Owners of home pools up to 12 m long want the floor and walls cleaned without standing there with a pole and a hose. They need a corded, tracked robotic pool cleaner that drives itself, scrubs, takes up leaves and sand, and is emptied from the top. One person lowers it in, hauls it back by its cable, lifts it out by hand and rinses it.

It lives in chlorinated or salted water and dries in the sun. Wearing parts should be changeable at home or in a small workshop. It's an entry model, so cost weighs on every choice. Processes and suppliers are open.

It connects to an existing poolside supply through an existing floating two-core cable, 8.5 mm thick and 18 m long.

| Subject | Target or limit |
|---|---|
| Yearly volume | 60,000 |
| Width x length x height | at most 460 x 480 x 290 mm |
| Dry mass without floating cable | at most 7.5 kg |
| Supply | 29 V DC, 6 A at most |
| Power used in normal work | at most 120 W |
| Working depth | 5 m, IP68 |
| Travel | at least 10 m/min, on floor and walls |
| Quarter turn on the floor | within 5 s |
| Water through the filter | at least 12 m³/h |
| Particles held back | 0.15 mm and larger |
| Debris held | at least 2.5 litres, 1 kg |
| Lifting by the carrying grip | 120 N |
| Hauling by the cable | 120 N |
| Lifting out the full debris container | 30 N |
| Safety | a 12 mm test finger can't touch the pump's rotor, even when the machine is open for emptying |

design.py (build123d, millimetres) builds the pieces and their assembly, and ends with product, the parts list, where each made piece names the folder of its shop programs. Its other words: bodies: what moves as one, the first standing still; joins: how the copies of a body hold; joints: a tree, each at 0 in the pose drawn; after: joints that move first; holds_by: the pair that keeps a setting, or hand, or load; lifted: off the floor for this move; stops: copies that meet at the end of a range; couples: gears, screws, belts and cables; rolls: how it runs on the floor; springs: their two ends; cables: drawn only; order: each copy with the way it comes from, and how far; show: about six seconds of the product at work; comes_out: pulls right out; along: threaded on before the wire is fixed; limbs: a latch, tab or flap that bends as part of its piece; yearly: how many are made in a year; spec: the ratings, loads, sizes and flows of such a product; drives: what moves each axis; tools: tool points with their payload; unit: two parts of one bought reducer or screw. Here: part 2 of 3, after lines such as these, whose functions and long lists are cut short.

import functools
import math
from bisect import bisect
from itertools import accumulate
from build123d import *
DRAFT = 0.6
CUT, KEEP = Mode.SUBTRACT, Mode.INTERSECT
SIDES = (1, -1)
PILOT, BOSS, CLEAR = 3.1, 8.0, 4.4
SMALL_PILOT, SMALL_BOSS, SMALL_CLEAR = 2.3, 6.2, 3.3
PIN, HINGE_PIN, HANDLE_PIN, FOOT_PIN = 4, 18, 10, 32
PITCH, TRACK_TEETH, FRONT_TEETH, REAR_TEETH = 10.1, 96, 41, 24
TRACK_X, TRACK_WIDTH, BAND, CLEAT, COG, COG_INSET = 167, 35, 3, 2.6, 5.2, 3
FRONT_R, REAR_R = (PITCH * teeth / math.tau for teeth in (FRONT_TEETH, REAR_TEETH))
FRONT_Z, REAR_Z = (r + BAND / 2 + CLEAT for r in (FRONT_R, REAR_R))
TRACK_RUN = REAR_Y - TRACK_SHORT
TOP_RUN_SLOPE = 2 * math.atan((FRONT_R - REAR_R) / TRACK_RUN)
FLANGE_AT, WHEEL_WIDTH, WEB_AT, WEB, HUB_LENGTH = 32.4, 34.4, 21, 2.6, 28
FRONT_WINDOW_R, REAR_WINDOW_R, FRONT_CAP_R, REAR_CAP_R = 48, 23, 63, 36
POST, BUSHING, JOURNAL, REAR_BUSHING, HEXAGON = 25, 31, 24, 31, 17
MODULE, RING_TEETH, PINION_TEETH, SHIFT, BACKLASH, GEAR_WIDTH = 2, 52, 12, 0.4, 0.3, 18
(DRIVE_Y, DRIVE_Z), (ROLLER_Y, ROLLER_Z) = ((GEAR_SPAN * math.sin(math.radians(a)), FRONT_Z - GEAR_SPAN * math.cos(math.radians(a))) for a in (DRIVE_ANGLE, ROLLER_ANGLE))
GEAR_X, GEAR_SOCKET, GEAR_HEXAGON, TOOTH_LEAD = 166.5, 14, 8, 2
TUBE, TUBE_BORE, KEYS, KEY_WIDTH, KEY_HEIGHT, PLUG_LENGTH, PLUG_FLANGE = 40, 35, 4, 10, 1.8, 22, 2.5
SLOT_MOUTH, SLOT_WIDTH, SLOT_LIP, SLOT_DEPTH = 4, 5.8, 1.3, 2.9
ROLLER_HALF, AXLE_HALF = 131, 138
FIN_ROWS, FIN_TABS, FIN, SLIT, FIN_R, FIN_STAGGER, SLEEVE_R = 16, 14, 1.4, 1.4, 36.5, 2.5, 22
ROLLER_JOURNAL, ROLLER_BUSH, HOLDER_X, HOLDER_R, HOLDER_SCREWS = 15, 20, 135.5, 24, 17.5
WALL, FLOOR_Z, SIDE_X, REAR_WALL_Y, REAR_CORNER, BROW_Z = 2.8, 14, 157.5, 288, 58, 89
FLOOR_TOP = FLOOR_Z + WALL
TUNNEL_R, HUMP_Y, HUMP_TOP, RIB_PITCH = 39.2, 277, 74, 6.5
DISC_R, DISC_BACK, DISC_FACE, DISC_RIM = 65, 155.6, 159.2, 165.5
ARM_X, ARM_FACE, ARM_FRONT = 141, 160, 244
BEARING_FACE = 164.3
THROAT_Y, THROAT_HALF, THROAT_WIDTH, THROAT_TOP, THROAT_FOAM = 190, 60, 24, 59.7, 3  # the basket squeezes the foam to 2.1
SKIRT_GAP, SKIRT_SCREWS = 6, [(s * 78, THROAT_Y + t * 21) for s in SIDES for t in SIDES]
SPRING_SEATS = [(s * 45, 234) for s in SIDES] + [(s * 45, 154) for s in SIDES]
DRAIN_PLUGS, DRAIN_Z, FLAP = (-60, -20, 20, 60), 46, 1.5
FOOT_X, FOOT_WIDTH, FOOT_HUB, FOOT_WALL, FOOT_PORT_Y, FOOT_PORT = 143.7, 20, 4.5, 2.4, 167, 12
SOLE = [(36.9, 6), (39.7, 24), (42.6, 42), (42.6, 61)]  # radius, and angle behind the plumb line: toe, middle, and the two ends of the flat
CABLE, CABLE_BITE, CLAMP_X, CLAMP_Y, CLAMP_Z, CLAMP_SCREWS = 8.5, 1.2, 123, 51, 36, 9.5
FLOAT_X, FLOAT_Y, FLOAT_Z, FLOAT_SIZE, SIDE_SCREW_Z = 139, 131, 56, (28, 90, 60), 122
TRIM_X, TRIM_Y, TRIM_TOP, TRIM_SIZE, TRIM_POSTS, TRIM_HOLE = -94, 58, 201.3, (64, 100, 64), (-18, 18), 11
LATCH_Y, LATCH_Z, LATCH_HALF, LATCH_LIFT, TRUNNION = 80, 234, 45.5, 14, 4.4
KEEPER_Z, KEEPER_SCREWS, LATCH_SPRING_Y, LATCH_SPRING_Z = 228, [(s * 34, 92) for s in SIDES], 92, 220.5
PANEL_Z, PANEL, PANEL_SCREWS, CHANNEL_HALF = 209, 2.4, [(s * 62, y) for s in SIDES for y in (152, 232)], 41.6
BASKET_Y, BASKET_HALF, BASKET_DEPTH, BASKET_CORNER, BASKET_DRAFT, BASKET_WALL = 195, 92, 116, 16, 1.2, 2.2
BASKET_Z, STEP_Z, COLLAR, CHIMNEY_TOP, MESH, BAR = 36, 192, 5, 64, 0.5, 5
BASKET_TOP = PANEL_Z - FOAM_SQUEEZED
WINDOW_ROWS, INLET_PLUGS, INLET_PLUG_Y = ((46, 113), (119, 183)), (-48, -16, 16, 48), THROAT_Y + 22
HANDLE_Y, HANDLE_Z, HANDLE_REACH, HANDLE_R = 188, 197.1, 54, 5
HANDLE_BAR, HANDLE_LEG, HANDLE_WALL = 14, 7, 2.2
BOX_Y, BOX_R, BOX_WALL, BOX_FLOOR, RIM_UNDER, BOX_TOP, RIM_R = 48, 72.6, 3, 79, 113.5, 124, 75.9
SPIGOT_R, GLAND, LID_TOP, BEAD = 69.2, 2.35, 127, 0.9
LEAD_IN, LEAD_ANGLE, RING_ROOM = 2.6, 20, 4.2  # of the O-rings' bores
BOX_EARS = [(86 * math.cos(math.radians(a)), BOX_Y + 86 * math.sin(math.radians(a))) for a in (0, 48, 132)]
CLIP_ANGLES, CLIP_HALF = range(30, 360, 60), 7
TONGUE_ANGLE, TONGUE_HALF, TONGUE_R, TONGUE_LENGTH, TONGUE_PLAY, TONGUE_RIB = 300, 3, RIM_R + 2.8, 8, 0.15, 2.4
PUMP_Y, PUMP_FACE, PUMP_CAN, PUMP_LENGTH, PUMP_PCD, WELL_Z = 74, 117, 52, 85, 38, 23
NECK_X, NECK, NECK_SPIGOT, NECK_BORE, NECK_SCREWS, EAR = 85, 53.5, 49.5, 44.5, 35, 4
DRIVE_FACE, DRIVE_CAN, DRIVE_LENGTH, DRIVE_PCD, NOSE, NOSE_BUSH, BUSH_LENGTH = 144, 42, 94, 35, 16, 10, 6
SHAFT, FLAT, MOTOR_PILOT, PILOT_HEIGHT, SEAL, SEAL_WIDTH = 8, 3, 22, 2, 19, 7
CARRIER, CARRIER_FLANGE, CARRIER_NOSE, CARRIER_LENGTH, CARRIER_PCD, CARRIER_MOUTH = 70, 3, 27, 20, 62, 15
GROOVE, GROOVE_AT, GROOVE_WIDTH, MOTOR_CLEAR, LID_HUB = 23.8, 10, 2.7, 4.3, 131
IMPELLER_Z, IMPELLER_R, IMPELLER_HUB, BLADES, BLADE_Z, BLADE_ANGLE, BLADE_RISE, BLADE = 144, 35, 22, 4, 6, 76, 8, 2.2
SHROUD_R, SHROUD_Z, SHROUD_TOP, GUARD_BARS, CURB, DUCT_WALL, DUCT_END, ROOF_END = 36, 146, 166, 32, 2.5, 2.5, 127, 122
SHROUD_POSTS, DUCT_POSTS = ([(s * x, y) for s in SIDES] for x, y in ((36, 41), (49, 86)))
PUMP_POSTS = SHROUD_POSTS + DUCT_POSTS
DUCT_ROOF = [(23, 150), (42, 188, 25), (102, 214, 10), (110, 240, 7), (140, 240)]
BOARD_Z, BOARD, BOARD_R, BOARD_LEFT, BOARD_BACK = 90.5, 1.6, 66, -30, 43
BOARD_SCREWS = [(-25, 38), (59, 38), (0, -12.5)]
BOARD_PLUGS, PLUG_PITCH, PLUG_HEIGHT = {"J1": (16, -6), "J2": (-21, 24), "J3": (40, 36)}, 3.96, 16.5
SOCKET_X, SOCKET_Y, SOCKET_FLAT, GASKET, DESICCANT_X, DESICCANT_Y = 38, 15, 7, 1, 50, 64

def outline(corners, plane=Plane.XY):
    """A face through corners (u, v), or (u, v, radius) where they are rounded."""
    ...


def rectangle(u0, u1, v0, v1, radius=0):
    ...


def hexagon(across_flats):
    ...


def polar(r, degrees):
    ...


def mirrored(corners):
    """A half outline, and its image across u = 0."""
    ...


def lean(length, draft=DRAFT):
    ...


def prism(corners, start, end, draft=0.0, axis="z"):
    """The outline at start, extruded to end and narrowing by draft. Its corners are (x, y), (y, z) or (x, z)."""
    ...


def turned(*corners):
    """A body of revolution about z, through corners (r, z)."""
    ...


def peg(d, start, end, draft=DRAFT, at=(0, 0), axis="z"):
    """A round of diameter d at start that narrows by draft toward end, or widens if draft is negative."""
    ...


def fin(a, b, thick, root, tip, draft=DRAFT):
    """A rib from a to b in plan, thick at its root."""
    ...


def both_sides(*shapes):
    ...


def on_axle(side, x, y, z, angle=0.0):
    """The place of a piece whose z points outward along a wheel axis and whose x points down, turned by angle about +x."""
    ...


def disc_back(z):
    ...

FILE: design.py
def drain_holes():
    """The grille that empties the hull when it is lifted, and the holes for its flap's plugs."""
    return ([prism(rectangle(k * 20 - 8, k * 20 + 8, FLOOR_TOP + 4, DRAIN_Z - 8, 2), HUMP_Y + 3, HUMP_Y - 4, axis="y") for k in range(-3, 4)]
            + [peg(4.2, HUMP_Y + 3, HUMP_Y - 4, 0, (x, DRAIN_Z), "y") for x in DRAIN_PLUGS])


def foot_side():
    """The turning foot from the side, about its pin; +x points to the rear."""
    sole = [polar(r, angle - 90) for r, angle in SOLE]
    spread = [math.degrees(math.acos(FOOT_HUB / SOLE[k][0])) for k in (0, 3)]
    hub = [polar(FOOT_HUB, angle) for angle in (SOLE[0][1] - 90 - spread[0], 125, SOLE[3][1] - 90 + spread[1])]
    with BuildSketch() as side:
        with BuildLine():
            ThreePointArc(*sole[:3])
            Polyline(sole[2], sole[3], hub[2])
            ThreePointArc(*hub)
            Line(hub[0], sole[0])
        make_face()
    return side.sketch.face()


def make_turning_foot():
    """A sector with a web in its middle. Its rear face is the vane that the pump draws on."""
    half, side = FOOT_WIDTH / 2, foot_side()
    hollow = Face(side.outer_wire().offset_2d(-FOOT_WALL, kind=Kind.INTERSECTION))
    with BuildPart() as foot:
        for t in SIDES:
            add(prism(side, 0, t * half, DRAFT))
            add(prism(hollow, t * half, t * FOOT_WALL / 2, DRAFT) - peg(2 * FOOT_HUB + 1, 0, t * (half + 1)), mode=CUT)
        add([peg(PIN + 0.3, 0, t * half, -DRAFT) for t in SIDES], mode=CUT)
    return foot.part


def make_cable_clamp():
    """A bridge that lies on two bosses at z = 0. Its flared arch bends the jacket over the ridge between them."""
    r = CABLE / 2
    with BuildPart() as clamp:
        add(prism(rectangle(-6, 6, -CLAMP_SCREWS - 5, CLAMP_SCREWS + 5, 3), 0, 3.4, 1))
        add(prism([(-r - 1.4, 0), (r + 1.4, 0), (r + 1.2, r + 3, r), (-r - 1.2, r + 3, r)], -7, 7, axis="x") & prism(rectangle(-6, 6, -9, 9), 0, 9, 1))
        add(turned((0, -7), (r + 0.9, -7), (r, -3), (r, 3), (r + 0.9, 7), (0, 7)).rotate(Axis.Y, 90), mode=CUT)
        add([peg(CLEAR, 0, 4, 0, (0, t * CLAMP_SCREWS)) for t in SIDES], mode=CUT)
    return clamp.part


def make_skirt():
    """Slit blades that hang under z = 0 round the intake and keep the suction at the floor."""
    with BuildPart() as skirt:
        with BuildSketch():
            RectangleRounded(240, 62, 3)
            RectangleRounded(2 * THROAT_HALF + 8, THROAT_WIDTH + 8, 5, mode=CUT)
            with Locations(*((x, y - THROAT_Y) for x, y in SKIRT_SCREWS)):
                Circle(CLEAR / 2, mode=CUT)
        extrude(amount=-2)
        add([fin((k * 23.6 + 0.8, t * 29.5), (k * 23.6 + 22.8, t * 29.5), 1.6, -1, SKIRT_GAP - FLOOR_Z, 1.5) for k in range(-5, 5) for t in SIDES])
        add(both_sides(fin((92, -26), (92, 26), 1.6, -1, SKIRT_GAP - FLOOR_Z, 1.5)))
    return skirt.part


def make_inlet_gasket():
    """A frame of foam on the throat's rim, which the basket's sleeve squeezes, so that no grit slips past the mesh. It stands on z = 0."""
    length, width = 2 * THROAT_HALF + 4.8, THROAT_WIDTH + 4.8
    with BuildPart() as gasket:
        with BuildSketch():
            RectangleRounded(length, width, 5.4)
            RectangleRounded(length - 6, width - 6, 2.4, mode=CUT)
        extrude(amount=THROAT_FOAM)
    return gasket.part


def rubber_flap(half, reach, plugs, grip):
    """A flap on z = 0 that reaches toward -y from a row of pull-through plugs, which grip a wall below it."""
    with BuildPart() as flap:
        with BuildSketch():
            with Locations((0, (6 - reach) / 2)):
                RectangleRounded(2 * half, reach + 6, 3)
        extrude(amount=FLAP)
        with Locations(*((x, 0) for x in plugs)):
            add(turned((0, 0), (2, 0), (2, -grip), (2.7, -grip), (2.7, -grip - 0.6), (1.4, -grip - 3.5), (0, -grip - 3.5)))
    return flap.part


def make_drain_flap():
    return rubber_flap(73, DRAIN_Z - FLOOR_TOP, DRAIN_PLUGS, WALL + 0.1)


def make_float():  # closed-cell foam
    with BuildPart() as block:
        Box(*FLOAT_SIZE, align=(Align.CENTER, Align.CENTER, Align.MIN))
    return block.part


def make_trim_float():
    """It hangs over the drive, whose weight it offsets."""
    with BuildPart() as block:
        Box(*TRIM_SIZE, align=(Align.CENTER, Align.CENTER, Align.MAX))
        with Locations(*((0, y) for y in TRIM_POSTS)):
            Hole(TRIM_HOLE / 2)
    return block.part


def make_float_keeper():
    """A shelf on a screw boss, which holds a float down. The boss stands on z = 0, and +x is down."""
    drop = SIDE_SCREW_Z - FLOAT_Z - FLOAT_SIZE[2] + 0.4
    with BuildPart() as keeper:
        add(prism(rectangle(-5, drop, -20, 20, 1), 0, 2.4))
        add(prism(rectangle(drop - 2.4, drop, -20, 20), 0, 24, DRAFT))
        add(peg(SMALL_BOSS, 0, 10))
        add(peg(SMALL_PILOT, 0, 10), mode=CUT)
    return keeper.part


# ---------------------------------------------------------------- tracks, wheels, axle and roller


def track_point(k):
    """The place of cog k on the track's pitch line, from under the front wheel and forward round it: x along it, z outward."""
    wrap = math.pi + TOP_RUN_SLOPE
    marks = list(accumulate((FRONT_R * wrap, TRACK_RUN, REAR_R * (math.tau - wrap), TRACK_RUN)))
    nose = FRONT_TEETH / 4  # here, as at the tail, cog and groove are in step
    s = nose * PITCH + (k - nose) * marks[3] / TRACK_TEETH
    if s <= marks[1]:
        y, z, r, turn, straight = 0, FRONT_Z, FRONT_R, min(s / FRONT_R, wrap), max(s - marks[0], 0)
    else:
        y, z, r, turn, straight = TRACK_RUN, REAR_Z, REAR_R, wrap + (min(s, marks[2]) - marks[1]) / REAR_R, max(s - marks[2], 0)
    out, along = Vector(0, -math.sin(turn), -math.cos(turn)), Vector(0, -math.cos(turn), math.sin(turn))
    return Plane(Vector(0, y, z) + out * r + along * straight, x_dir=along, z_dir=out)


def make_track():
    def loop(offset):
        wrap = math.pi + TOP_RUN_SLOPE
        at = lambda y, z, r, turn: (y - (r + offset) * math.sin(turn), z - (r + offset) * math.cos(turn))
        front = [at(0, FRONT_Z, FRONT_R, turn) for turn in (0, wrap / 2, wrap)]
        rear = [at(TRACK_RUN, REAR_Z, REAR_R, turn) for turn in (wrap, wrap / 2 + math.pi, math.tau)]
        with BuildSketch(Plane.YZ) as face:
            with BuildLine():
                ThreePointArc(*front)
                Line(front[2], rear[0])
                ThreePointArc(*rear)
                Line(rear[2], front[0])
            make_face()
        return face.sketch

    half = TRACK_WIDTH / 2
    cleat = Solid.make_loft([outline(rectangle(-u, u, -v, v), Plane.XY.offset(h)).outer_wire() for u, v, h in ((3.9, half - 0.3, BAND / 2 - 0.6), (1.3, half - 3, BAND / 2 + CLEAT))], ruled=True)
    cog = prism([(-2.3, 0), (2.3, 0), (1.2, -BAND / 2 - COG), (-1.2, -BAND / 2 - COG)], COG_INSET - half, half - COG_INSET, axis="y")
    with BuildPart() as track:
        extrude(loop(BAND / 2), amount=half, both=True)
        extrude(loop(-BAND / 2), amount=half, both=True, mode=CUT)
        add([cog.moved(track_point(k).location) for k in range(TRACK_TEETH)])
        add([cleat.moved(track_point(k).location) for k in range(0, TRACK_TEETH, 2)])
    return track.part


def toothed(teeth, flank, z):
    """An outline at z with a tooth on +x. flank: (radius, half angle) from root to tip, two for a straight one, three for a curved."""
    at = lambda r, angle: Vector(r * math.cos(angle), r * math.sin(angle), z)
    edges = []
    for k in range(teeth):
        mid, step = k * math.tau / teeth, math.tau / teeth
        rising, falling = [at(r, mid - a) for r, a in flank], [at(r, mid + a) for r, a in reversed(flank)]
        side = Edge.make_three_point_arc if len(flank) == 3 else Edge.make_line
        edges += [side(*rising), Edge.make_three_point_arc(rising[-1], at(flank[-1][0], mid), falling[0]), side(*falling),
                  Edge.make_three_point_arc(falling[-1], at(flank[0][0], mid + step / 2), at(flank[0][0], mid + step - flank[0][1]))]
    return Wire(edges)


def gear_body(teeth, root, tip, play, start, end, inner=False):
    """Involute teeth, thicker by play at start, that thin by the draft toward end and are pointed there. inner: they are the gaps of a ring, and flare at start instead."""
    pressure = math.radians(20)
    base, involute = MODULE * teeth / 2 * math.cos(pressure), lambda a: math.tan(a) - a

    def section(z, thinner=0.0, under_root=0.0, under_tip=0.0):
        inset = lean(z - start)
        thick = MODULE * (math.pi / 2 + 2 * SHIFT * math.tan(pressure)) + play - 2 * inset / math.cos(pressure) - thinner
        angle = lambda r: thick / (MODULE * teeth) + involute(pressure) - involute(math.acos(min(base / r, 1)))
        low, high = root - inset - under_root, tip - inset - under_tip
        return toothed(teeth, [(r, angle(r)) for r in (low, (low + high) / 2, high)], z)

    if inner:
        return Solid.make_loft([section(start, -1, -1.2, -0.1), section(start + TOOTH_LEAD), section(end)], ruled=True)
    return Solid.make_loft([section(start), section(end - TOOTH_LEAD), section(end, 1, 0.1, 1.6)], ruled=True)


def sprocket(teeth, pitch_r):
    """A wheel's rim, with a groove for the track's cog on +x."""
    tip, root = pitch_r - BAND / 2 - 0.02, pitch_r - BAND / 2 - COG - 0.3
    flank = lambda inset: [(root - inset, math.pi / teeth - (1.8 + inset) / root), (tip - inset, math.pi / teeth - (2.9 + inset) / tip)]
    rim = Solid.make_loft([toothed(teeth, flank(lean(FLANGE_AT)), 0), toothed(teeth, flank(0), FLANGE_AT)], ruled=True)
    return rim.rotate(Axis.Z, 180 / teeth)


def windows(inner, outer, half_angle, corner):
    """Four openings through a wheel's web, which the cap's tabs hook into."""
    with BuildSketch(Plane.XY.offset(WEB_AT - 0.5)) as web:
        with PolarLocations(0, 4, 45):
            add(outline([(inner - corner * (1 / math.sin(math.radians(half_angle)) - 1), 0, corner),
                         *((inner - corner * (1 / math.sin(math.radians(half_angle)) - 1) + polar(outer, t * half_angle)[0], polar(outer, t * half_angle)[1]) for t in (-1, 1))]))
        Circle(outer, mode=KEEP)
    return [Solid.extrude(face, Vector(0, 0, WEB + 1)) for face in web.sketch.faces()]


def pry_notch(cap_r):
    """Lets a blade under the cap's edge."""
    return prism(rectangle(-4, 4, cap_r - 3.2, cap_r + 3), FLANGE_AT, WHEEL_WIDTH + 1)


def make_front_wheel():
    pitch_r = MODULE * RING_TEETH / 2
    tip, root = pitch_r - MODULE * (1 - SHIFT), pitch_r + MODULE * (1.25 + SHIFT)
    with BuildPart() as wheel:
        add(sprocket(FRONT_TEETH, FRONT_R))
        add(peg(2 * FRONT_CAP_R + 1.4, FLANGE_AT, WHEEL_WIDTH, 0))
        add(gear_body(RING_TEETH, tip + 0.2, root + 0.2, BACKLASH / 2 + 0.3, 0, WEB_AT, inner=True), mode=CUT)
        add(peg(2 * root + 0.8, WHEEL_WIDTH, WEB_AT + WEB, 1), mode=CUT)
        add(turned((0, 0), (BUSHING / 2 + 2.7, 0), (BUSHING / 2 + 3, WEB_AT + 1), (BUSHING / 2 + 2.8, HUB_LENGTH), (0, HUB_LENGTH)))
        add([*windows(25, FRONT_WINDOW_R, 27, 10), pry_notch(FRONT_CAP_R)], mode=CUT)
        with PolarLocations(0, 4):
            add([fin((BUSHING / 2 + 1, t * 4), (root + 1.5, t * 7), 1.8, WEB_AT + 1, HUB_LENGTH - 0.5) for t in SIDES])
        add(turned((0, 0), (BUSHING / 2 + 0.8, 0), (BUSHING / 2 + 0.15, 0.7), (BUSHING / 2 + 0.15 - lean(HUB_LENGTH), HUB_LENGTH), (0, HUB_LENGTH)), mode=CUT)
    return wheel.part


def make_rear_wheel():
    room = REAR_R - BAND / 2 - COG - 3
    with BuildPart() as wheel:
        add(sprocket(REAR_TEETH, REAR_R))
        add(peg(2 * REAR_CAP_R + 0.6, FLANGE_AT, WHEEL_WIDTH, 0))
        add(peg(2 * room, 0, WEB_AT), mode=CUT)
        add(peg(2 * room + 0.4, WHEEL_WIDTH, WEB_AT + WEB, 1), mode=CUT)
        add(peg(HEXAGON + 7, WEB_AT + 1, 0))
        with PolarLocations(0, 4):
            add(fin((HEXAGON / 2 + 2, 0), (room + 1, 0), 2.2, WEB_AT + 1, 0))  # these ribs keep the bushing in its eye
        add([*windows(15, REAR_WINDOW_R, 40, 4), pry_notch(REAR_CAP_R)], mode=CUT)
        add(prism(hexagon(HEXAGON + 0.15), 0, WEB_AT, DRAFT), mode=CUT)
        add(peg(HEXAGON + 3.4, 0, 1.6, 45), mode=CUT)
        Cylinder(CLEAR / 2, 80, mode=CUT)
    return wheel.part


def cap_tabs(window_r, width):
    """Four snap tabs that reach through a wheel's windows and hook under its web; their barbs let go over a ramp of 45 degrees."""
    r, under = window_r - 0.15, WEB_AT + 0.1
    ring = turned((r - 1.9, WHEEL_WIDTH + 2.5), (r - 1.5, under - 2.7), (r - 0.2, under - 2.7), (r + 0.85, under - 1.1), (r + 0.85, under - 0.85), (r, under), (r, WEB_AT + WEB), (r + 0.15, WHEEL_WIDTH + 2.5))
    return [ring & prism(rectangle(5, 70, -width / 2, width / 2), WHEEL_WIDTH + 3, 10, DRAFT).rotate(Axis.Z, a) for a in range(0, 360, 90)]


def make_front_cap():
    z, r = WHEEL_WIDTH, FRONT_CAP_R
    with BuildPart() as cap:
        with BuildSketch(Plane.XZ):
            with BuildLine():
                Polyline((0, z + 2), (FRONT_WINDOW_R - 4, z + 1), (FRONT_WINDOW_R - 3, z), (r, z), (r, z + 1.2))
                RadiusArc((r, z + 1.2), (r - 1.7, z + 2.8), -1.8)
                TangentArc((0, z + 4.2), (r - 1.7, z + 2.8), tangent=(1, 0))
                Line((0, z + 4.2), (0, z + 2))
            make_face()
        revolve(axis=Axis.Z)
        add(cap_tabs(FRONT_WINDOW_R, 18))
    return cap.part


def make_rear_cap():
    z, r = WHEEL_WIDTH, REAR_CAP_R
    with BuildPart() as cap:
        add(turned((0, z + 0.6), (19.5, z + 0.6), (20, z), (r, z), (r - 0.1, z + 1.8), (r - 2, z + 2), (r - 2.3, z + 3.5, 1), (21.5, z + 3.5), (20.5, z + 3), (0, z + 3)))
        add(cap_tabs(REAR_WINDOW_R, 10))
    return cap.part


def make_front_bushing():
    """Its flange lies under z = 0, the track's inner edge; its lug lies in the post's groove."""
    under, top = BEARING_FACE - TRACK_X, HUB_LENGTH + 0.4
    with BuildPart() as bushing:
        add(turned((POST / 2 + 0.7, under), (20, under), (20, -0.3), (BUSHING / 2, -0.3), (BUSHING / 2 - lean(top), top - 0.6), (BUSHING / 2 - 0.9, top),
                   (POST / 2 - 0.25, top), (POST / 2 + 0.1, under + 0.6)))
        add(prism(rectangle(-POST / 2 - 1, -POST / 2 + 2.2, -2, 2), top, top - 16, DRAFT))
        add([prism(rectangle(-2.2, 2.2, t * 10, t * 17), top + 0.1, top - 3) for t in SIDES], mode=CUT)
    return bushing.part


def make_retaining_disc():
    """It seats on the post's end, keys into the bushing and keeps the wheel on."""
    seat, top = HUB_LENGTH - 3, HUB_LENGTH + 0.4
    with BuildPart() as disc:
        add(turned((CLEAR / 2, seat), (8.4, seat), (8.8, top), (21, top), (21, top + 2.4, 1), (6.4, top + 2.4), (6, seat + 2.4), (CLEAR / 2, seat + 2.4)))
        add([prism(rectangle(-2, 2, t * 12.4, t * 14.8), top + 1, top - 2.6) for t in SIDES])
    return disc.part


def make_rear_bushing():
    """Slid into the arm's eye from outside, it locks the axle in; its key fills the eye's slot. Its flange stands on z = 0."""
    length = BEARING_FACE - ARM_X - 0.8
    with BuildPart() as bushing:
        add(turned((JOURNAL / 2 + 0.15, -length + 0.6), (JOURNAL / 2 + 0.7, -length), (REAR_BUSHING / 2 - 0.8, -length), (REAR_BUSHING / 2 + 0.1 - lean(length), -length + 0.6),
                   (REAR_BUSHING / 2 + 0.1, 0), (19, 0), (19, 2.2), (JOURNAL / 2 + 0.15 - lean(length), 2.2)))
        add([fin((8, t * (JOURNAL / 2 - 0.4)), (14, t * (JOURNAL / 2 - 0.4)), 2, 0.5, -length + 3) for t in SIDES])
        add(peg(JOURNAL + 0.3, -length + 0.6, 2.2, DRAFT), mode=CUT)
    return bushing.part


def keyed_tube(half):
    """Extruded tube with four keys inside, and over each a slot for the brush's hooks. Roller and axle share the section."""
    r, mouth, width = TUBE / 2, SLOT_MOUTH / 2, SLOT_WIDTH / 2
    slot = [(mouth + 0.6, r + 0.3), (mouth, r - 0.5), (mouth, r - SLOT_LIP), (width, r - SLOT_LIP), (width, r - SLOT_DEPTH)]
    with BuildPart() as tube:
        with BuildSketch():
            Circle(r)
            Circle(TUBE_BORE / 2, mode=CUT)
            with PolarLocations(TUBE_BORE / 2 - KEY_HEIGHT + 1.5, KEYS):
                Rectangle(3, KEY_WIDTH)
            with PolarLocations(0, KEYS):
                add(outline(mirrored(slot)), mode=CUT)
        extrude(amount=half, both=True)
    return tube.part


def make_roller_tube():
    return keyed_tube(ROLLER_HALF)


def make_axle_tube():
    return keyed_tube(AXLE_HALF)


def tube_plug(journal, length):
    """A plug under z = 0, a flange, and a hollow journal up to length. Its ribs take the torque from the tube's keys, and the bearings keep it in the tube.

    Four holes in the flange flood and drain the tube.
    """
    core = TUBE_BORE / 2 - KEY_HEIGHT - 0.3
    ribs = [fin((core - 3, t * (KEY_WIDTH / 2 + 1.25)), (TUBE_BORE / 2 + 1, t * (KEY_WIDTH / 2 + 1.25)), 2.4, 0.5, -PLUG_LENGTH + 1) for t in SIDES]
    grip = turned((0, 1), (TUBE_BORE / 2 + 0.04, 1), (TUBE_BORE / 2 + 0.04, -8), (TUBE_BORE / 2 - 0.6, -PLUG_LENGTH), (0, -PLUG_LENGTH))
    with BuildPart() as plug:
        add(turned((0, -PLUG_LENGTH), (core - 0.3, -PLUG_LENGTH), (core, 0), (SLEEVE_R, 0), (SLEEVE_R, PLUG_FLANGE), (journal / 2, PLUG_FLANGE),
                   (journal / 2 - lean(length), length - 0.6), (journal / 2 - 1, length), (0, length)))
        with PolarLocations(0, KEYS):
            add([rib & grip for rib in ribs])
        with PolarLocations(0, KEYS, 180 / KEYS):
            add(prism(rectangle(core + 0.2, core + 3.6, -3.2, 3.2, 1.2), -1, PLUG_FLANGE + 1), mode=CUT)
        add(turned((0, -PLUG_LENGTH), (core - 2.3, -PLUG_LENGTH), (core - 2.6, -0.2), (journal / 2 - 2.7, -0.2), (journal / 2 - 2.7 - lean(length), length - 3), (0, length - 3)), mode=CUT)
    return plug.part


def make_rear_hub():
    shoulder = TRACK_X - AXLE_HALF
    with BuildPart() as hub:
        add(tube_plug(JOURNAL, shoulder))
        add(prism(hexagon(HEXAGON), shoulder, shoulder + WEB_AT, DRAFT))
        add([peg(3.6, shoulder + WEB_AT, shoulder, DRAFT, polar(5.6, a)) for a in range(0, 360, 60)], mode=CUT)
        add(peg(PILOT, shoulder + WEB_AT, shoulder), mode=CUT)
    return hub.part


def make_drive_plug():
    shoulder = GEAR_X - ROLLER_HALF
    with BuildPart() as plug:
        add(tube_plug(ROLLER_JOURNAL, shoulder))
        add(prism(hexagon(GEAR_HEXAGON), shoulder, shoulder + GEAR_SOCKET, DRAFT))
        add(peg(SMALL_PILOT, shoulder + GEAR_SOCKET, shoulder), mode=CUT)
    return plug.part


def make_idle_plug():
    return tube_plug(ROLLER_JOURNAL, DISC_FACE - ROLLER_HALF)


def fin_tabs():
    """Where each tab of a row starts and ends, and the degrees by which it is stepped aside into a flat V."""
    step, half = (2 * ROLLER_HALF + SLIT) / FIN_TABS, (FIN_TABS - 1) / 2
    return [(k * step - ROLLER_HALF, (k + 1) * step - SLIT - ROLLER_HALF, FIN_STAGGER * (1 - 2 * (abs(k - half) / half) ** 1.5)) for k in range(FIN_TABS)]


def make_brush():
    """One of four mats with rows of slit fins, each of which bends by 0.6 as it wipes the floor; more would lift the light robot off its tracks.

    Hooks along both edges lock each other in the tube's slots, so a worn mat is peeled off and a new one thumbed on with the roller in place."""
    r, rows, span, mouth = TUBE / 2, FIN_ROWS // KEYS, 360 / KEYS, SLOT_MOUTH / 2 - 0.03
    section = [(SLEEVE_R - 1, -FIN * 0.65), (SLEEVE_R + 0.5, -FIN * 0.65), (FIN_R, -FIN * 0.35), (FIN_R, FIN * 0.35), (SLEEVE_R + 0.5, FIN * 0.65), (SLEEVE_R - 1, FIN * 0.65)]
    hook = [(r + 1, 0.03), (r + 1, mouth), (r - SLOT_LIP - 0.03, mouth), (r - SLOT_LIP - 0.03, mouth + 0.7), (r - SLOT_LIP - 0.4, mouth + 0.7), (r - SLOT_DEPTH + 0.15, mouth - 0.4), (r - SLOT_DEPTH + 0.15, 0.03)]
    with BuildPart() as brush:
        with BuildSketch():
            Circle(SLEEVE_R)
            Circle(r + 0.02, mode=CUT)
            add(outline([(0.04, 0), *((x + 0.04, y) for x, y in (polar(FIN_R, t * span / 2) for t in SIDES))]), mode=KEEP)
            add([outline([(u, -t * v) for u, v in hook][::-t]).rotate(Axis.Z, t * span / 2) for t in SIDES])
        extrude(amount=ROLLER_HALF, both=True, dir=(0, 0, 1))
        with PolarLocations(0, rows, (span / rows - span) / 2, span):
            add([prism(section, start, end).rotate(Axis.Z, aside) for start, end, aside in fin_tabs()])
    return brush.part


HOLDER_DEPTH = disc_back(ROLLER_Z) - HOLDER_X


def make_roller_bush():
    """It floats in its holder, and the plug's flange keeps it in."""
    length = HOLDER_DEPTH - 2
    with BuildPart() as bush:
        add(turned((ROLLER_JOURNAL / 2 + 0.7, -1.6), (13, -1.6), (13, 0), (ROLLER_BUSH / 2 - 0.1, 0), (ROLLER_BUSH / 2 - 0.1 - lean(length), length - 0.6), (ROLLER_BUSH / 2 - 0.8, length),
                   (ROLLER_JOURNAL / 2 + 0.15 - lean(length), length), (ROLLER_JOURNAL / 2 + 0.15, -1)))
    return bush.part


def make_left_holder():
    """A round bearing block whose screw bosses and cheek lie against the wheel disc. +x is down, and +y points to the rear."""
    depth = HOLDER_DEPTH
    cheek = [(0, -23), (-36, -4, 3), (-36, 15, 3), (0, 23)]
    with BuildPart() as holder:
        add(turned((0, 0), (HOLDER_R - 0.3, 0, 7), (HOLDER_R, depth - 0.6), (0, depth - 0.6)))
        add(prism(cheek, depth - 0.6, depth - 3.4))
        add(turned((0, 2.5), (HOLDER_R - 2.7, 2.5, 4.5), (HOLDER_R - 2.3, depth), (0, depth)), mode=CUT)
        add(peg(ROLLER_BUSH + 5, 1, depth - 1))
        add([peg(BOSS - 0.4, 2, depth, DRAFT, (0, t * HOLDER_SCREWS)) for t in SIDES])
        add([fin((0, t * inner), (0, t * outer), wide, root, depth - 1) for inner, outer, wide, root in ((11.5, 15, 2.4, 2), (19, HOLDER_R - 1.6, 5, 3.6)) for t in SIDES])
        add(turned((0, 0), (ROLLER_BUSH / 2 + 0.5, 0), (ROLLER_BUSH / 2, 0.5), (ROLLER_BUSH / 2 - lean(depth), depth), (0, depth)), mode=CUT)
        add([peg(PILOT, depth, 3.5, DRAFT, (0, t * HOLDER_SCREWS)) for t in SIDES], mode=CUT)
    return holder.part


def make_right_holder():
    with BuildPart() as holder:
        add(make_left_holder())
        mirror(about=Plane.XZ, mode=Mode.REPLACE)
    return holder.part


def pinion(socket, hole):
    """Twelve teeth round a socket, cored by three pockets, with a seat for the screw."""
    pitch_r = MODULE * PINION_TEETH / 2
    with BuildPart() as pockets:
        add(turned((6.2, GEAR_WIDTH), (8.3, GEAR_WIDTH), (8.1, 3), (6.4, 3)))
        add([fin((0, 0), polar(10, a), 2.2, 2, GEAR_WIDTH + 1) for a in (60, 180, 300)], mode=CUT)
    with BuildPart() as gear:
        add(gear_body(PINION_TEETH, pitch_r - MODULE * (1.25 - SHIFT), pitch_r + MODULE * (1 + SHIFT), -BACKLASH / 2, 0, GEAR_WIDTH))
        add(pockets.part, mode=CUT)
        add(socket, mode=CUT)
        add(peg(SHAFT + 1.4, 0, 0.8, 45), mode=CUT)
        add(peg(6.4, GEAR_WIDTH, GEAR_SOCKET + 2.2, 0), mode=CUT)
        add(peg(hole, 0, GEAR_WIDTH, 0), mode=CUT)
    return gear.part


def flatted_socket(depth):
    """For a motor shaft of 8 with two flats, 6 across."""
    return peg(SHAFT + 0.1, depth, -0.5, -DRAFT) - both_sides(prism(rectangle(FLAT + 0.05, 9, -9, 9), depth + 0.01, -1, DRAFT))


def make_drive_pinion():
    return pinion(flatted_socket(GEAR_SOCKET), 3.4)


def make_roller_gear():
    return pinion(prism(hexagon(GEAR_HEXAGON + 0.1), 0, GEAR_SOCKET, DRAFT), SMALL_CLEAR)


# ---------------------------------------------------------------- basket


def basket_plan(grow):
    half, deep = BASKET_HALF + grow, BASKET_DEPTH / 2 + grow
    return rectangle(-half, half, BASKET_Y - deep, BASKET_Y + deep, BASKET_CORNER + grow)


def chimney(grow):
    """The sleeve that slips over the hull's throat and the chamber for the flap's plugs behind it, with grow round them."""
    half, front, rear = THROAT_HALF + 3 + grow, THROAT_Y - THROAT_WIDTH / 2 - 3 - grow, THROAT_Y + THROAT_WIDTH / 2 + 3
    top = CHIMNEY_TOP - BASKET_WALL + grow
    if grow:
        return [prism(rectangle(-half, half, front, INLET_PLUG_Y + 5 + grow, 4 + grow), BASKET_Z, top, DRAFT)]
    return [prism(rectangle(-half, half, a, b, 4), BASKET_Z, top, DRAFT) for a, b in ((front, rear), (rear + 1.8, INLET_PLUG_Y + 5))]


def basket_wall(angle):
    """The inner face of the wall that looks along angle: x along it, y up from the step, z outward."""
    reach = (BASKET_DEPTH / 2 if angle % 180 else BASKET_HALF) - BASKET_WALL
    return Pos(0, BASKET_Y, STEP_Z) * Rot(0, 0, angle) * Pos(reach, 0, 0) * Rot(0, BASKET_DRAFT, 0) * Plane.YZ.location


def mesh_half(angle):
    return (BASKET_HALF if angle % 180 else BASKET_DEPTH / 2) - BASKET_CORNER - 2


def mesh_panel(angle):
    with BuildPart() as mesh:
        with BuildSketch():
            add(outline(rectangle(-mesh_half(angle), mesh_half(angle), WINDOW_ROWS[0][0] - STEP_Z - 4, WINDOW_ROWS[1][1] - STEP_Z + 4, 2)))
        extrude(amount=MESH)
    return mesh.part


def make_long_mesh():
    return mesh_panel(90)


def make_short_mesh():
    return mesh_panel(0)


def basket_bars(angle):
    """Where the upright bars of one wall stand, with the two that border its windows."""
    half, columns = mesh_half(angle) - BAR / 2, 4 if angle % 180 else 2
    return [half * (2 * k / columns - 1) for k in range(columns + 1)]


def basket_windows(angle):
    """The windows of one wall, cut from the mesh outward."""
    reach, bars = BASKET_DEPTH / 2 if angle % 180 else BASKET_HALF, basket_bars(angle)
    panes = [prism(rectangle(a + BAR / 2, b - BAR / 2, low, high, 3), reach - 12, reach + 3, axis="x") for a, b in zip(bars, bars[1:]) for low, high in WINDOW_ROWS]
    return [pane.moved(Pos(0, BASKET_Y, 0) * Rot(0, 0, angle)) for pane in panes]


def basket_ribs(angle):
    """They stiffen the bars against a finger, and against the pump when the mesh is clogged."""
    bars, (low, below, above, high) = basket_bars(angle), (z - STEP_Z for row in WINDOW_ROWS for z in row)
    lines = [((u, low - 1), (u, high + 1)) for u in bars[1:-1]] + [((bars[0] - 2, (below + above) / 2), (bars[-1] + 2, (below + above) / 2))]
    return [fin(a, b, 2.2, BASKET_WALL - 0.2, BASKET_WALL + 3.5, 2).moved(basket_wall(angle)) for a, b in lines]


def make_basket():
    top, inside = BASKET_TOP, BASKET_HALF + COLLAR - BASKET_WALL
    with BuildPart() as basket:
        add(prism(basket_plan(0), STEP_Z, BASKET_Z, BASKET_DRAFT))
        add(prism(basket_plan(COLLAR), top, STEP_Z - BASKET_WALL, DRAFT))
        add(prism(basket_plan(COLLAR - BASKET_WALL), top, STEP_Z, DRAFT), mode=CUT)
        add(prism(basket_plan(-BASKET_WALL), STEP_Z, BASKET_Z + BASKET_WALL, BASKET_DRAFT), mode=CUT)
        for angle in range(0, 360, 90):
            add([mesh_panel(angle).moved(basket_wall(angle)), *basket_windows(angle)], mode=CUT)
            add(basket_ribs(angle))
        add(chimney(BASKET_WALL))
        add(chimney(0), mode=CUT)
        add(prism(rectangle(2 - THROAT_HALF, THROAT_HALF - 2, THROAT_Y - 11, THROAT_Y + 12, 3), CHIMNEY_TOP - 4, CHIMNEY_TOP + 1), mode=CUT)
        add([peg(4.2, CHIMNEY_TOP - 4, CHIMNEY_TOP + 1, 0, (x, INLET_PLUG_Y)) for x in INLET_PLUGS], mode=CUT)
        add([peg(16.6, BASKET_Z, BASKET_Z - 2, 3, at) - peg(13.4, BASKET_Z - 2, BASKET_Z, 3, at) for at in SPRING_SEATS])
        stop = HANDLE_Y - HANDLE_R - 1.45
        add(both_sides(fin((BASKET_HALF - 1.5, stop), (inside + 1, stop), 3, STEP_Z - 1, top - 1.6)))  # holds the raised handle upright
        add(both_sides(peg(PIN + 0.25, inside - 2, inside + 4, 0, (HANDLE_Y, HANDLE_Z), "x")), mode=CUT)
    return basket.part


HANDLE_HALF = BASKET_HALF + COLLAR - BASKET_WALL - 0.6


def make_basket_handle():
    """A bail about the x axis, folded toward +y. Its H section is so stiff that a full basket can't draw its pins out of the collar."""
    outer, inner = HANDLE_HALF, HANDLE_HALF - HANDLE_LEG
    bail = lambda inset, start: mirrored([(inner + inset, HANDLE_REACH - HANDLE_BAR + inset, 12 + inset), (inner + inset, start), (outer - inset, start), (outer - inset, HANDLE_REACH - inset, 16 - inset)])
    eye = [(outer - 6.6, 0), (outer - 6.5, -6), (outer - 0.2, -6), (outer - 0.1, 0), (outer - 0.2, 6), (outer - 6.5, 6)]
    with BuildPart() as handle:
        with BuildSketch():
            add(outline(bail(0, 0)))
        extrude(amount=HANDLE_R, both=True, taper=1)
        add([prism(bail(HANDLE_WALL, HANDLE_R), t * HANDLE_R, t * HANDLE_WALL / 2, 1) for t in SIDES], mode=CUT)
        add(both_sides(peg(2 * HANDLE_R - 0.1, outer + 1, outer - 7, 0, axis="x") & prism(eye, -6, 6, axis="y")))
        add(both_sides(peg(PIN - 0.08, outer + 1, outer - 8, 0, axis="x")), mode=CUT)
    return handle.part


def make_inlet_flap():
    return rubber_flap(THROAT_HALF + 2, INLET_PLUG_Y - THROAT_Y + 14, INLET_PLUGS, BASKET_WALL)


def coil(outer, wire, length):
    with BuildPart() as spring:
        Cylinder(outer / 2, length, align=(Align.CENTER, Align.CENTER, Align.MIN))
        Cylinder(outer / 2 - wire, length, align=(Align.CENTER, Align.CENTER, Align.MIN), mode=CUT)
    return spring.part


BASKET_SPRING, LATCH_SPRING = (12, 0.8, BASKET_Z - FLOOR_TOP), (6.5, 0.6, LATCH_Z - 1.5 - LATCH_SPRING_Z)


def make_basket_spring():
    return coil(*BASKET_SPRING)


def make_latch_spring():
    return coil(*LATCH_SPRING)


# ---------------------------------------------------------------- motor unit

BOX_CENTRE, DRIVE_AXIS = Pos(0, BOX_Y, 0), (DRIVE_Y, DRIVE_Z)
TROUGH_END = DRIVE_FACE - DRIVE_LENGTH - 12


def box_form(depth):
    """The tub with the pump's well and the drive's trough, or what lies depth inside them."""
    r, floor = BOX_R - depth, BOX_FLOOR + depth
    tub = turned((0, floor), (r - lean(BOX_TOP - BOX_FLOOR), floor, 3.5 - depth), (r, BOX_TOP), (0, BOX_TOP)).moved(BOX_CENTRE)
    well = peg(PUMP_CAN + 16 - 2 * depth, floor + 1, WELL_Z + depth, DRAFT, (0, PUMP_Y))
    trough = peg(NECK + 0.6 - 2 * depth, -90, -30, 0, DRIVE_AXIS, "x") & prism(rectangle(-100, 3 - TROUGH_END - depth, -20, 100), floor + 1, 40, 1) & peg(2 * r - 0.9, floor + 1, 40, DRAFT, (0, BOX_Y))
    return tub + well + trough


def neck_bore():
    return peg(NECK_BORE, -NECK_X - 11, -TROUGH_END - 14, DRAFT, DRIVE_AXIS, "x")


def motor_stops():
    """Two ribs behind the drive motor's tail, which keep the gearmotor home in its cup."""
    tail = DRIVE_LENGTH - DRIVE_FACE - 0.1
    return [fin((tail, DRIVE_Y + t * 8), (6 - TROUGH_END, DRIVE_Y + t * 8), 2.8, DRIVE_Z - NECK / 2, BOX_FLOOR + BOX_WALL - 0.4) for t in SIDES]

FLARE = lean(LEAD_IN, LEAD_ANGLE)
TONGUE_AT = BOX_CENTRE * Rot(0, 0, TONGUE_ANGLE)


def lid_tongue():
    """It hangs from the box lid's rim and enters between two ribs of the box before the O-ring grips, so that pump and duct stand in one place only."""
    tip, plan = BOX_TOP - TONGUE_LENGTH, lambda root: rectangle(root, TONGUE_R, -TONGUE_HALF, TONGUE_HALF)
    with BuildPart() as tongue:
        add(prism(plan(RIM_R + 0.3), BOX_TOP, tip, DRAFT))
        chamfer(tongue.edges().group_by(Axis.Z)[0].filter_by(Axis.X), 1.2)
        add(prism(plan(RIM_R - 2), BOX_TOP, LID_TOP, DRAFT))
    return tongue.part.moved(TONGUE_AT)


def tongue_ribs():
    y = TONGUE_HALF + TONGUE_PLAY + TONGUE_RIB / 2
    return [fin((RIM_R - 2, t * y), (TONGUE_R, t * y), TONGUE_RIB, BOX_TOP, RIM_UNDER + 1).moved(TONGUE_AT) for t in SIDES]


def make_motor_box():
    bore, step, shoulder = SPIGOT_R + GLAND, BOX_TOP - LEAD_IN - RING_ROOM, NECK / 2 - 0.15
    with BuildPart() as box:
        add(box_form(0))
        add(turned((60, RIM_UNDER - 0.8), (RIM_R - 0.1, RIM_UNDER), (RIM_R, BOX_TOP), (60, BOX_TOP)).moved(BOX_CENTRE))
        add(tongue_ribs())
        add(peg(NECK, -NECK_X, -48, -DRAFT, DRIVE_AXIS, "x") - peg(2 * BOX_R - 3, BOX_TOP, 40, DRAFT, (0, BOX_Y)))
        add(turned((0, 0), (shoulder, 0), (shoulder - 0.03, LEAD_IN), (NECK_SPIGOT / 2, LEAD_IN), (NECK_SPIGOT / 2 - 0.08, 9.6), (NECK_SPIGOT / 2 - 0.7, 11), (0, 11)).moved(on_axle(-1, NECK_X, *DRIVE_AXIS)))
        for t in SIDES:
            y = DRIVE_Y + t * NECK_SCREWS
            add(peg(BOSS, -NECK_X, -48, -DRAFT, (y, DRIVE_Z), "x"))
            add(prism(rectangle(*sorted((y, y - t * 12)), DRIVE_Z - 1.6, DRIVE_Z + 1.6), -48, -NECK_X, DRAFT, "x"))
        for x, y in BOX_EARS:
            ear = outline([(68, -11), (92.5, -6.2, 5.5), (92.5, 6.2, 5.5), (68, 11)], Plane.XY.offset(BOX_FLOOR))
            add(Solid.extrude(ear, Vector(0, 0, 3)).moved(BOX_CENTRE * Rot(0, 0, math.degrees(math.atan2(y - BOX_Y, x)))))
        add(box_form(BOX_WALL), mode=CUT)
        add(turned((0, step), (bore, step), (bore + 0.04, BOX_TOP - LEAD_IN), (bore + FLARE, BOX_TOP), (0, BOX_TOP)).moved(BOX_CENTRE), mode=CUT)  # gland of O-ring 135 x 3
        add(neck_bore(), mode=CUT)
        add([stop & box_form(1) for stop in motor_stops()])
        add([peg(PILOT, -NECK_X, 15 - NECK_X, DRAFT, (DRIVE_Y + NECK_SCREWS, DRIVE_Z), "x"), peg(PILOT, -NECK_X, 28.5 - NECK_X, DRAFT, (DRIVE_Y - NECK_SCREWS, DRIVE_Z), "x")], mode=CUT)
        add([peg(CLEAR, BOX_FLOOR, BOX_FLOOR + 3, 0, at) for at in BOX_EARS], mode=CUT)
        add([peg(SMALL_BOSS, BOARD_Z, BOX_FLOOR + 2, -DRAFT, at) for at in BOARD_SCREWS])
        add([peg(SMALL_PILOT, BOARD_Z, BOARD_Z - 9, DRAFT, at) for at in BOARD_SCREWS], mode=CUT)
        pocket = DESICCANT_X, DESICCANT_Y
        add(peg(24.6, BOX_FLOOR + 2, BOX_FLOOR + 20, DRAFT, pocket) - peg(20.2, BOX_FLOOR + BOX_WALL, BOX_FLOOR + 20, -DRAFT, pocket))
    return box.part


def seal_seat(seals, mouth, through, draft=0.0):
    """From a motor's face at z = 0: room for its pilot of 22, for shaft seals 8 x 19 x 7, and the mouth toward the water."""
    pilot, seat = PILOT_HEIGHT + 0.1, PILOT_HEIGHT + seals * SEAL_WIDTH
    return [(MOTOR_PILOT / 2 + 0.45, 0), (MOTOR_PILOT / 2 + 0.05, 0.4), (MOTOR_PILOT / 2 + 0.05, pilot), (SEAL / 2 + 0.4, pilot), (SEAL / 2, pilot + 1), (SEAL / 2, seat), (mouth / 2, seat), (mouth / 2 + draft, through)]


def motor_holes(pcd, first=45):
    return [polar(pcd / 2, a) for a in range(first, 360, 90)]


def carrier_outside():
    """The seal carrier's outside (r, z), from the nose's end down to the flange."""
    r, low, high = CARRIER_NOSE / 2, GROOVE_AT, GROOVE_AT + GROOVE_WIDTH
    return [(r - 0.7, CARRIER_LENGTH), (r, CARRIER_LENGTH - 2), (r, high), (GROOVE / 2, high), (GROOVE / 2, low), (r, low), (r, CARRIER_FLANGE), (CARRIER / 2, CARRIER_FLANGE), (CARRIER / 2, 0)]


def make_seal_carrier():
    """The pump motor's brass end piece. Its flange and all eight screws lie inside the dry box; its nose passes the lid in an O-ring 23 x 2, holds two seals with grease between them,
    and gives the motor's heat to the water: with the air's share 0.5 W/K, so that the 19 W of loss warm the can by about 38 K."""
    with BuildPart() as carrier:
        add(turned(*seal_seat(2, CARRIER_MOUTH, CARRIER_LENGTH), *carrier_outside()))
        with Locations(*motor_holes(PUMP_PCD)):
            Cylinder(MOTOR_CLEAR / 2, 2 * CARRIER_FLANGE, mode=CUT)
        with Locations(*motor_holes(CARRIER_PCD, 0)):
            Cylinder(SMALL_CLEAR / 2, 2 * CARRIER_FLANGE, mode=CUT)
    return carrier.part


def socket_hole(grow, start, end):
    """M16 panel socket, with the flat that keeps it from turning."""
    return peg(16 + 2 * grow, start, end, 0) - prism(rectangle(SOCKET_FLAT + grow, 12, -9, 9), start, end)


def guard_bars(grow=0.0):
    """The finger guard round the impeller's inlet, with gaps of 5.2; or the notches that hold the bars' tips."""
    bar = fin((SHROUD_R + 0.25 - grow / 2, 0), (SHROUD_R + 3.8 + 2 * grow, 0), 2.7 + grow, SHROUD_TOP - 2, LID_TOP + 0.3 - grow)
    return [bar.moved(Pos(0, PUMP_Y, 0) * Rot(0, 0, k * 360 / GUARD_BARS)) for k in range(GUARD_BARS)]


def make_box_lid():
    """Its O-ring lies stretched on the spigot, under a shoulder that pushes it past the box's lead-in."""
    pump, ring, seat = Pos(0, PUMP_Y, 0), SPIGOT_R - 2.7, PUMP_FACE + CARRIER_FLANGE
    shoulder, tip, bore = BOX_TOP - LEAD_IN, BOX_TOP - LEAD_IN - RING_ROOM - 2, CARRIER_NOSE / 2 + 0.06
    bosses = [(x, y + PUMP_Y) for x, y in motor_holes(CARRIER_PCD, 0)]
    with BuildPart() as lid:
        add(turned((0, BOX_TOP), (ring, BOX_TOP), (ring + 0.1, tip), (SPIGOT_R - 0.7, tip), (SPIGOT_R - 0.03, tip + 1.6), (SPIGOT_R + 0.02, shoulder),
                   (SPIGOT_R + GLAND - 0.15, shoulder), (SPIGOT_R + GLAND - 0.1, BOX_TOP), (RIM_R, BOX_TOP),
                   (RIM_R - 0.1, LID_TOP + BEAD, 0.8), (RIM_R - 2.9, LID_TOP + BEAD), (RIM_R - 2.95, LID_TOP), (0, LID_TOP)).moved(BOX_CENTRE))
        add(lid_tongue())
        ribs = [fin((x, y + PUMP_Y), (7 * x, 7 * y + PUMP_Y), 2.2, BOX_TOP + 0.5, PUMP_FACE + 1) for x, y in (polar(bore + 2, a) for a in (20, 90, 160, 200, 245, 270, 335))]
        add([(rib & peg(2 * ring + 2, PUMP_FACE, LID_TOP, 0, (0, BOX_Y))) - peg(CARRIER + 1, PUMP_FACE, seat + 0.3, 5, (0, PUMP_Y)) for rib in ribs])
        stops = [fin((RIM_R - 7.5, t * (CLIP_HALF + 1.3)), (RIM_R - 2, t * (CLIP_HALF + 1.3)), 2, LID_TOP - 0.5, LID_TOP + 2) for t in SIDES]
        add([stop.moved(BOX_CENTRE * Rot(0, 0, angle)) for stop in stops for angle in CLIP_ANGLES])  # they keep the clips from wandering round the rim
        add(turned((SHROUD_R - 1.3, LID_TOP - 1), (SHROUD_R + 2.6, LID_TOP - 1), (SHROUD_R + 2.4, LID_TOP + CURB), (SHROUD_R - 1.1, LID_TOP + CURB)).moved(pump) - guard_bars(0.3))
        add(peg(2 * bore + 5.6, LID_TOP - 1, LID_HUB, DRAFT, (0, PUMP_Y)))
        add(turned((0, BOX_TOP), (bore + FLARE, BOX_TOP), (bore, BOX_TOP + LEAD_IN), (bore, LID_HUB), (0, LID_HUB)).moved(pump), mode=CUT)
        add([peg(SMALL_BOSS, root, end, DRAFT, at) for at in bosses for root, end in ((BOX_TOP + 1, seat), (LID_TOP - 1, seat + 12.8))])
        add([peg(SMALL_PILOT, seat, seat + 10.7, DRAFT, at) for at in bosses], mode=CUT)  # blind
        add([peg(BOSS - 0.4, SHROUD_TOP - DUCT_WALL, LID_TOP - 1, -DRAFT, at) for at in PUMP_POSTS])
        add([peg(PILOT, SHROUD_TOP - DUCT_WALL, LID_TOP + 7, DRAFT, at) for at in PUMP_POSTS], mode=CUT)
        add([peg(3, BOX_TOP, LID_TOP + 4, DRAFT, at) for at in PUMP_POSTS], mode=CUT)
        add(socket_hole(0.15, BOX_TOP - 1, LID_TOP + 1).moved(Pos(SOCKET_X, SOCKET_Y)), mode=CUT)
    return lid.part


def make_rim_clip():
    """It spans the rims of box and lid. Its barb drops behind the lid's bead, and is long so that it can't be rocked off. x is the radius, y the height."""
    back, under, over = RIM_R + 0.15, RIM_UNDER - 0.15, LID_TOP + BEAD + 0.02

    def side(barb):
        return outline([(BOX_R + 0.7, under - 2.6), (back + 2.6, under - 2.6, 2), (back + 2.6, over + 2.3, 2), (RIM_R - 9.2, over + 2.3), (RIM_R - 9.2, over + 0.2), (RIM_R - 8, over - 0.8),
                        (barb, over - 0.8), (barb, over), (back, over), (back, RIM_UNDER - 0.03), (BOX_R + 1.5, under + 0.01), (BOX_R + 0.7, under - 0.9)]).outer_wire()

    with BuildPart() as clip:
        ends = [side(RIM_R - 3.2).offset_2d(-lean(CLIP_HALF), kind=Kind.INTERSECTION).moved(Pos(0, 0, CLIP_HALF * t)) for t in SIDES]
        add(Solid.make_loft([ends[0], side(RIM_R - 2.95), ends[1]], ruled=True))
    return clip.part


def make_drive_housing():
    """The gearmotor's cup. Its mouth, at z = 0, slips over the box's neck; its nose sits in the chassis' wall, and bears the shaft in a bush close to the pinion.

    No screw passes its wall: the heads of four screws in the gearbox's face lie in blind pockets and take the torque.
    """
    face, mouth, gland = DRIVE_FACE - NECK_X, NECK / 2 + 3.2, LEAD_IN + RING_ROOM - 0.6
    shoulder, nose = face + PILOT_HEIGHT + SEAL_WIDTH + 2.2, GEAR_X - 1.5 - NECK_X
    seat = nose - face - BUSH_LENGTH - 0.3
    with BuildPart() as housing:
        add(turned((0, 0), (mouth, 0), (mouth - 0.15, gland + 1.4), (NECK_SPIGOT / 2 + 3, gland + 3.4), (NECK_SPIGOT / 2 + 2.9, 14), (DRIVE_CAN / 2 + 3.6, 16), (DRIVE_CAN / 2 + 3.1, face + EAR, 0.8),
                   (SEAL / 2 + 3.1, face + EAR), (SEAL / 2 + 3, shoulder, 1.5), (NOSE / 2 + 0.1, shoulder), (NOSE / 2, nose - 1), (NOSE / 2 - 0.6, nose), (0, nose)))
        add(prism(mirrored([(6, -NECK_SCREWS - 6, 5.5), (17, -20), (17, 20), (6, NECK_SCREWS + 6, 5.5)]), 0, EAR, 1))
        add([peg(11.4, face + EAR - 1, face + 6.8, 1, at) for at in motor_holes(DRIVE_PCD)])
        add(turned((0, 0), (NECK / 2 + FLARE, 0), (NECK / 2, LEAD_IN), (NECK / 2 - 0.03, gland), (NECK_SPIGOT / 2 + 0.2, gland), (NECK_SPIGOT / 2 + 0.14, 11.4), (DRIVE_CAN / 2 + 0.75, 12.4),
                   (DRIVE_CAN / 2 + 0.25, face), (0, face)), mode=CUT)  # gland of O-ring 48 x 2.5
        with Locations((0, 0, face)):
            add(turned((0, 0), *seal_seat(1, SHAFT + 1, seat, 0.1), (NOSE_BUSH / 2, seat), (NOSE_BUSH / 2, nose - face - 0.5), (NOSE_BUSH / 2 + 0.5, nose - face), (0, nose - face)), mode=CUT)
            add([peg(7.25, 0, 4.3, DRAFT, at) for at in motor_holes(DRIVE_PCD)], mode=CUT)
        add([peg(CLEAR, 0, EAR, -DRAFT, (0, t * NECK_SCREWS)) for t in SIDES], mode=CUT)
    return housing.part


def along_blade(section):
    """A loft through section(z, half) of corners (r, z): z is the height of the blade's middle, and half its half thickness, which thins toward both edges.

    Its pitch is 38, and it lifts the water when it turns anticlockwise, seen from above.
    """
    rows = [(-BLADE_ANGLE * k / 6, BLADE_Z + BLADE_RISE * k / 6, BLADE * (0.22 + 0.28 * math.sin(math.pi * k / 6))) for k in range(7)]
    return Solid.make_loft([Wire.make_polygon([(*polar(r, angle), h) for r, h in section(z, half)]) for angle, z, half in rows])


def make_impeller():
    hub = IMPELLER_HUB / 2
    blade = along_blade(lambda z, half: [(hub - 1, 0), (hub + 0.1, 0), (hub + 0.1 + lean(z, 1), z - half), (IMPELLER_R, z - half), (IMPELLER_R, z + half), (hub - 1, z + half)])
    with BuildPart() as impeller:
        add(turned((0, 0), (hub, 0), (hub - 0.2, GEAR_WIDTH + 1, 2), (0, GEAR_WIDTH + 1)))
        with PolarLocations(0, BLADES):
            add(blade)
        add(turned((6.6, 0), (hub - 2, 0), (hub - 2.2, GEAR_WIDTH - 2), (6.8, GEAR_WIDTH - 2)), mode=CUT)
        add(flatted_socket(GEAR_SOCKET), mode=CUT)
        add(peg(SHAFT + 1.4, 0, 0.8, 45), mode=CUT)
        add(peg(6.4, GEAR_WIDTH + 1, GEAR_SOCKET + 2.2, 0), mode=CUT)
        add(peg(3.4, 0, GEAR_WIDTH, 0), mode=CUT)
    return impeller.part


def duct_flange(z, half, rear, posts):
    """A plate on z with an ear over each of these posts of the box lid."""
    with BuildPart() as flange:
        with BuildSketch(Plane.XY.offset(z)):
            with Locations((0, PUMP_Y)):
                Circle(half)
                Rectangle(2 * half, half, align=(Align.CENTER, Align.MIN))
            add(outline(rectangle(-half, half, 0, rear)), mode=KEEP)
            for x, y in posts:
                with Locations(Pos(x, y) * Rot(0, 0, math.degrees(math.atan2(y - PUMP_Y, x)))):
                    Circle(6)
                    Rectangle(14, 12, align=(Align.MAX, Align.CENTER))
            with Locations(*posts):
                Circle(CLEAR / 2, mode=CUT)
        extrude(amount=DUCT_WALL)
    return flange.part


def shroud_wedge():
    return prism(rectangle(-SHROUD_R - 2.2, SHROUD_R + 2.2, 100, 140), SHROUD_TOP - 1, 215, DRAFT)


def shroud_back(inset=0.0):
    """The front face of the shroud's rear wall, from its foot up to the lip at the lid's duct, moved back by inset."""
    return [(PUMP_Y + SHROUD_R + 1.5 + inset, SHROUD_TOP - 1), (DUCT_END - 3 + inset, 188 - inset * 0.4, 20 + inset), (DUCT_END - 0.8 + inset, PANEL_Z - 0.4)]


def make_pump_shroud():
    r = SHROUD_R
    with BuildPart() as shroud:
        add(duct_flange(SHROUD_TOP - DUCT_WALL, r + 6.5, PUMP_Y + r + 4, PUMP_POSTS))
        add(peg(2 * r + 4.6, SHROUD_TOP - 1, SHROUD_Z, DRAFT, (0, PUMP_Y)))
        add(peg(2 * r + 4.4, SHROUD_TOP, SHROUD_TOP + 2, 5, (0, PUMP_Y)))  # centres the duct
        add(prism(shroud_back() + shroud_back(DUCT_WALL)[::-1], -50, 50, axis="x") & shroud_wedge())
        add(turned((0, SHROUD_Z), (r + 1, SHROUD_Z), (r, SHROUD_Z + 2.5), (r + 0.25, SHROUD_TOP + 2), (0, SHROUD_TOP + 2)).moved(Pos(0, PUMP_Y, 0)), mode=CUT)
        add(guard_bars())
    return shroud.part


def duct_form(depth):
    """The bend over the impeller, or what lies depth inside it."""
    roof = outline(DUCT_ROOF + [(DUCT_ROOF[-1][0], DUCT_ROOF[0][1])])
    side = prism(Face(roof.outer_wire().offset_2d(-depth, kind=Kind.INTERSECTION)) if depth else roof, -60, 60, axis="x")
    half = SHROUD_R + 2 * DUCT_WALL - depth
    with BuildSketch() as plan:
        with Locations((0, PUMP_Y)):
            Circle(half)
            Rectangle(2 * half, DUCT_END - PUMP_Y, align=(Align.CENTER, Align.MIN))
    return side & prism(plan.sketch.face(), SHROUD_TOP, 250, DRAFT)


def make_outlet_duct():
    """To clear the impeller it comes out by the basket's bay, after two screws that lie under the open lid."""
    vanes = [fin((k * 9.7, 98), (k * 9.7, ROOF_END - 0.2), 2, 240, PANEL_Z + 3) for k in range(-3, 4)]  # they keep fingers out, with gaps of at most 8.3
    with BuildPart() as duct:
        add(duct_form(0))
        add(duct_flange(SHROUD_TOP, SHROUD_R + 6.5, PUMP_Y + SHROUD_R + 4, DUCT_POSTS))
        add(duct_form(DUCT_WALL), mode=CUT)
        add([vane & duct_form(DUCT_WALL / 2) for vane in vanes])
        add(prism(rectangle(-50, 50, ROOF_END, 140), 237, 245), mode=CUT)  # the lid panel swings past here
    return duct.part


def make_board():
    """The bare control board, with its origin at the middle of the motor box."""
    with BuildPart() as board:
        with BuildSketch():
            Circle(BOARD_R)
            add(outline(rectangle(BOARD_LEFT, 100, -100, BOARD_BACK - BOX_Y)), mode=KEEP)
            with Locations(*((x, y - BOX_Y) for x, y in BOARD_SCREWS)):
                Circle(1.6, mode=CUT)
            with Locations(*((x + t * PLUG_PITCH / 2, y - BOX_Y) for x, y in BOARD_PLUGS.values() for t in SIDES)):
                Circle(0.85, mode=CUT)  # JST VH
        extrude(amount=BOARD)
    return board.part


# ---------------------------------------------------------------- bought parts


def pan_screw(d, length, head, height, tip):
    """A pan head screw that bears on z = 0, with a cross recess."""
    with BuildPart() as screw:
        add(turned((0, -length), (tip[0] / 2, -length), (d / 2, tip[1] - length), (d / 2, 0), (head / 2, 0), (head / 2, height * 0.55), (head * 0.32, height), (0, height)))
        recess = peg(head * 0.55, height, height * 0.35, 35)
        add([recess & prism(rectangle(-u, u, -v, v), 0, 5) for u, v in ((head / 16, 5), (5, head / 16))], mode=CUT)
    return screw.part


def make_screw():
    return pan_screw(3.9, 16, 7.4, 3.24, (0.8, 3.12))


def make_small_screw():
    return pan_screw(2.9, 9.5, 5.5, 2.41, (0.6, 2.32))


def make_carrier_screw():
    return pan_screw(2.9, 13, 5.5, 2.41, (0.6, 2.32))


def machine_screw(d, length):
    return pan_screw(d, length, *{3: (5.6, 2.4, (2.3, 0.36)), 4: (8, 3.1, (3.1, 0.48))}[d])


def ring(inner, outer, height):
    return turned((inner / 2, 0), (outer / 2, 0), (outer / 2, height), (inner / 2, height))


def o_ring(bore, cord):
    with BuildPart() as torus:
        Torus((bore + cord) / 2, cord / 2)
    return torus.part


def make_box_o_ring():
    return o_ring(2 * SPIGOT_R - 0.4, 3)  # as it lies, stretched from 135


def make_neck_o_ring():
    return o_ring(NECK_SPIGOT - 0.4, 2.5)  # as it lies, stretched from 48


def make_drive_screw():
    with BuildPart() as screw:
        add(turned((0, -6), (1.55, -6), (2, -5.5), (2, 0), (3.5, 0), (3.5, 3.6), (3.1, 4), (0, 4)))
        add(prism(hexagon(3), 4, 2), mode=CUT)
    return screw.part


def make_pump_screw():
    return machine_screw(4, 8)


def make_shaft_screw():
    return machine_screw(3, 10)


def make_carrier_o_ring():
    return o_ring(GROOVE - 0.4, 2)  # as it lies, stretched from 23


def make_nose_bush():
    """Its flange bears on z = 0."""
    bore = SHAFT / 2 + 0.04
    return turned((bore, -BUSH_LENGTH), (NOSE_BUSH / 2 - 0.3, -BUSH_LENGTH), (NOSE_BUSH / 2 + 0.02, 0.6 - BUSH_LENGTH), (NOSE_BUSH / 2 + 0.02, 0), (7.5, 0), (7.5, 1), (bore, 1))
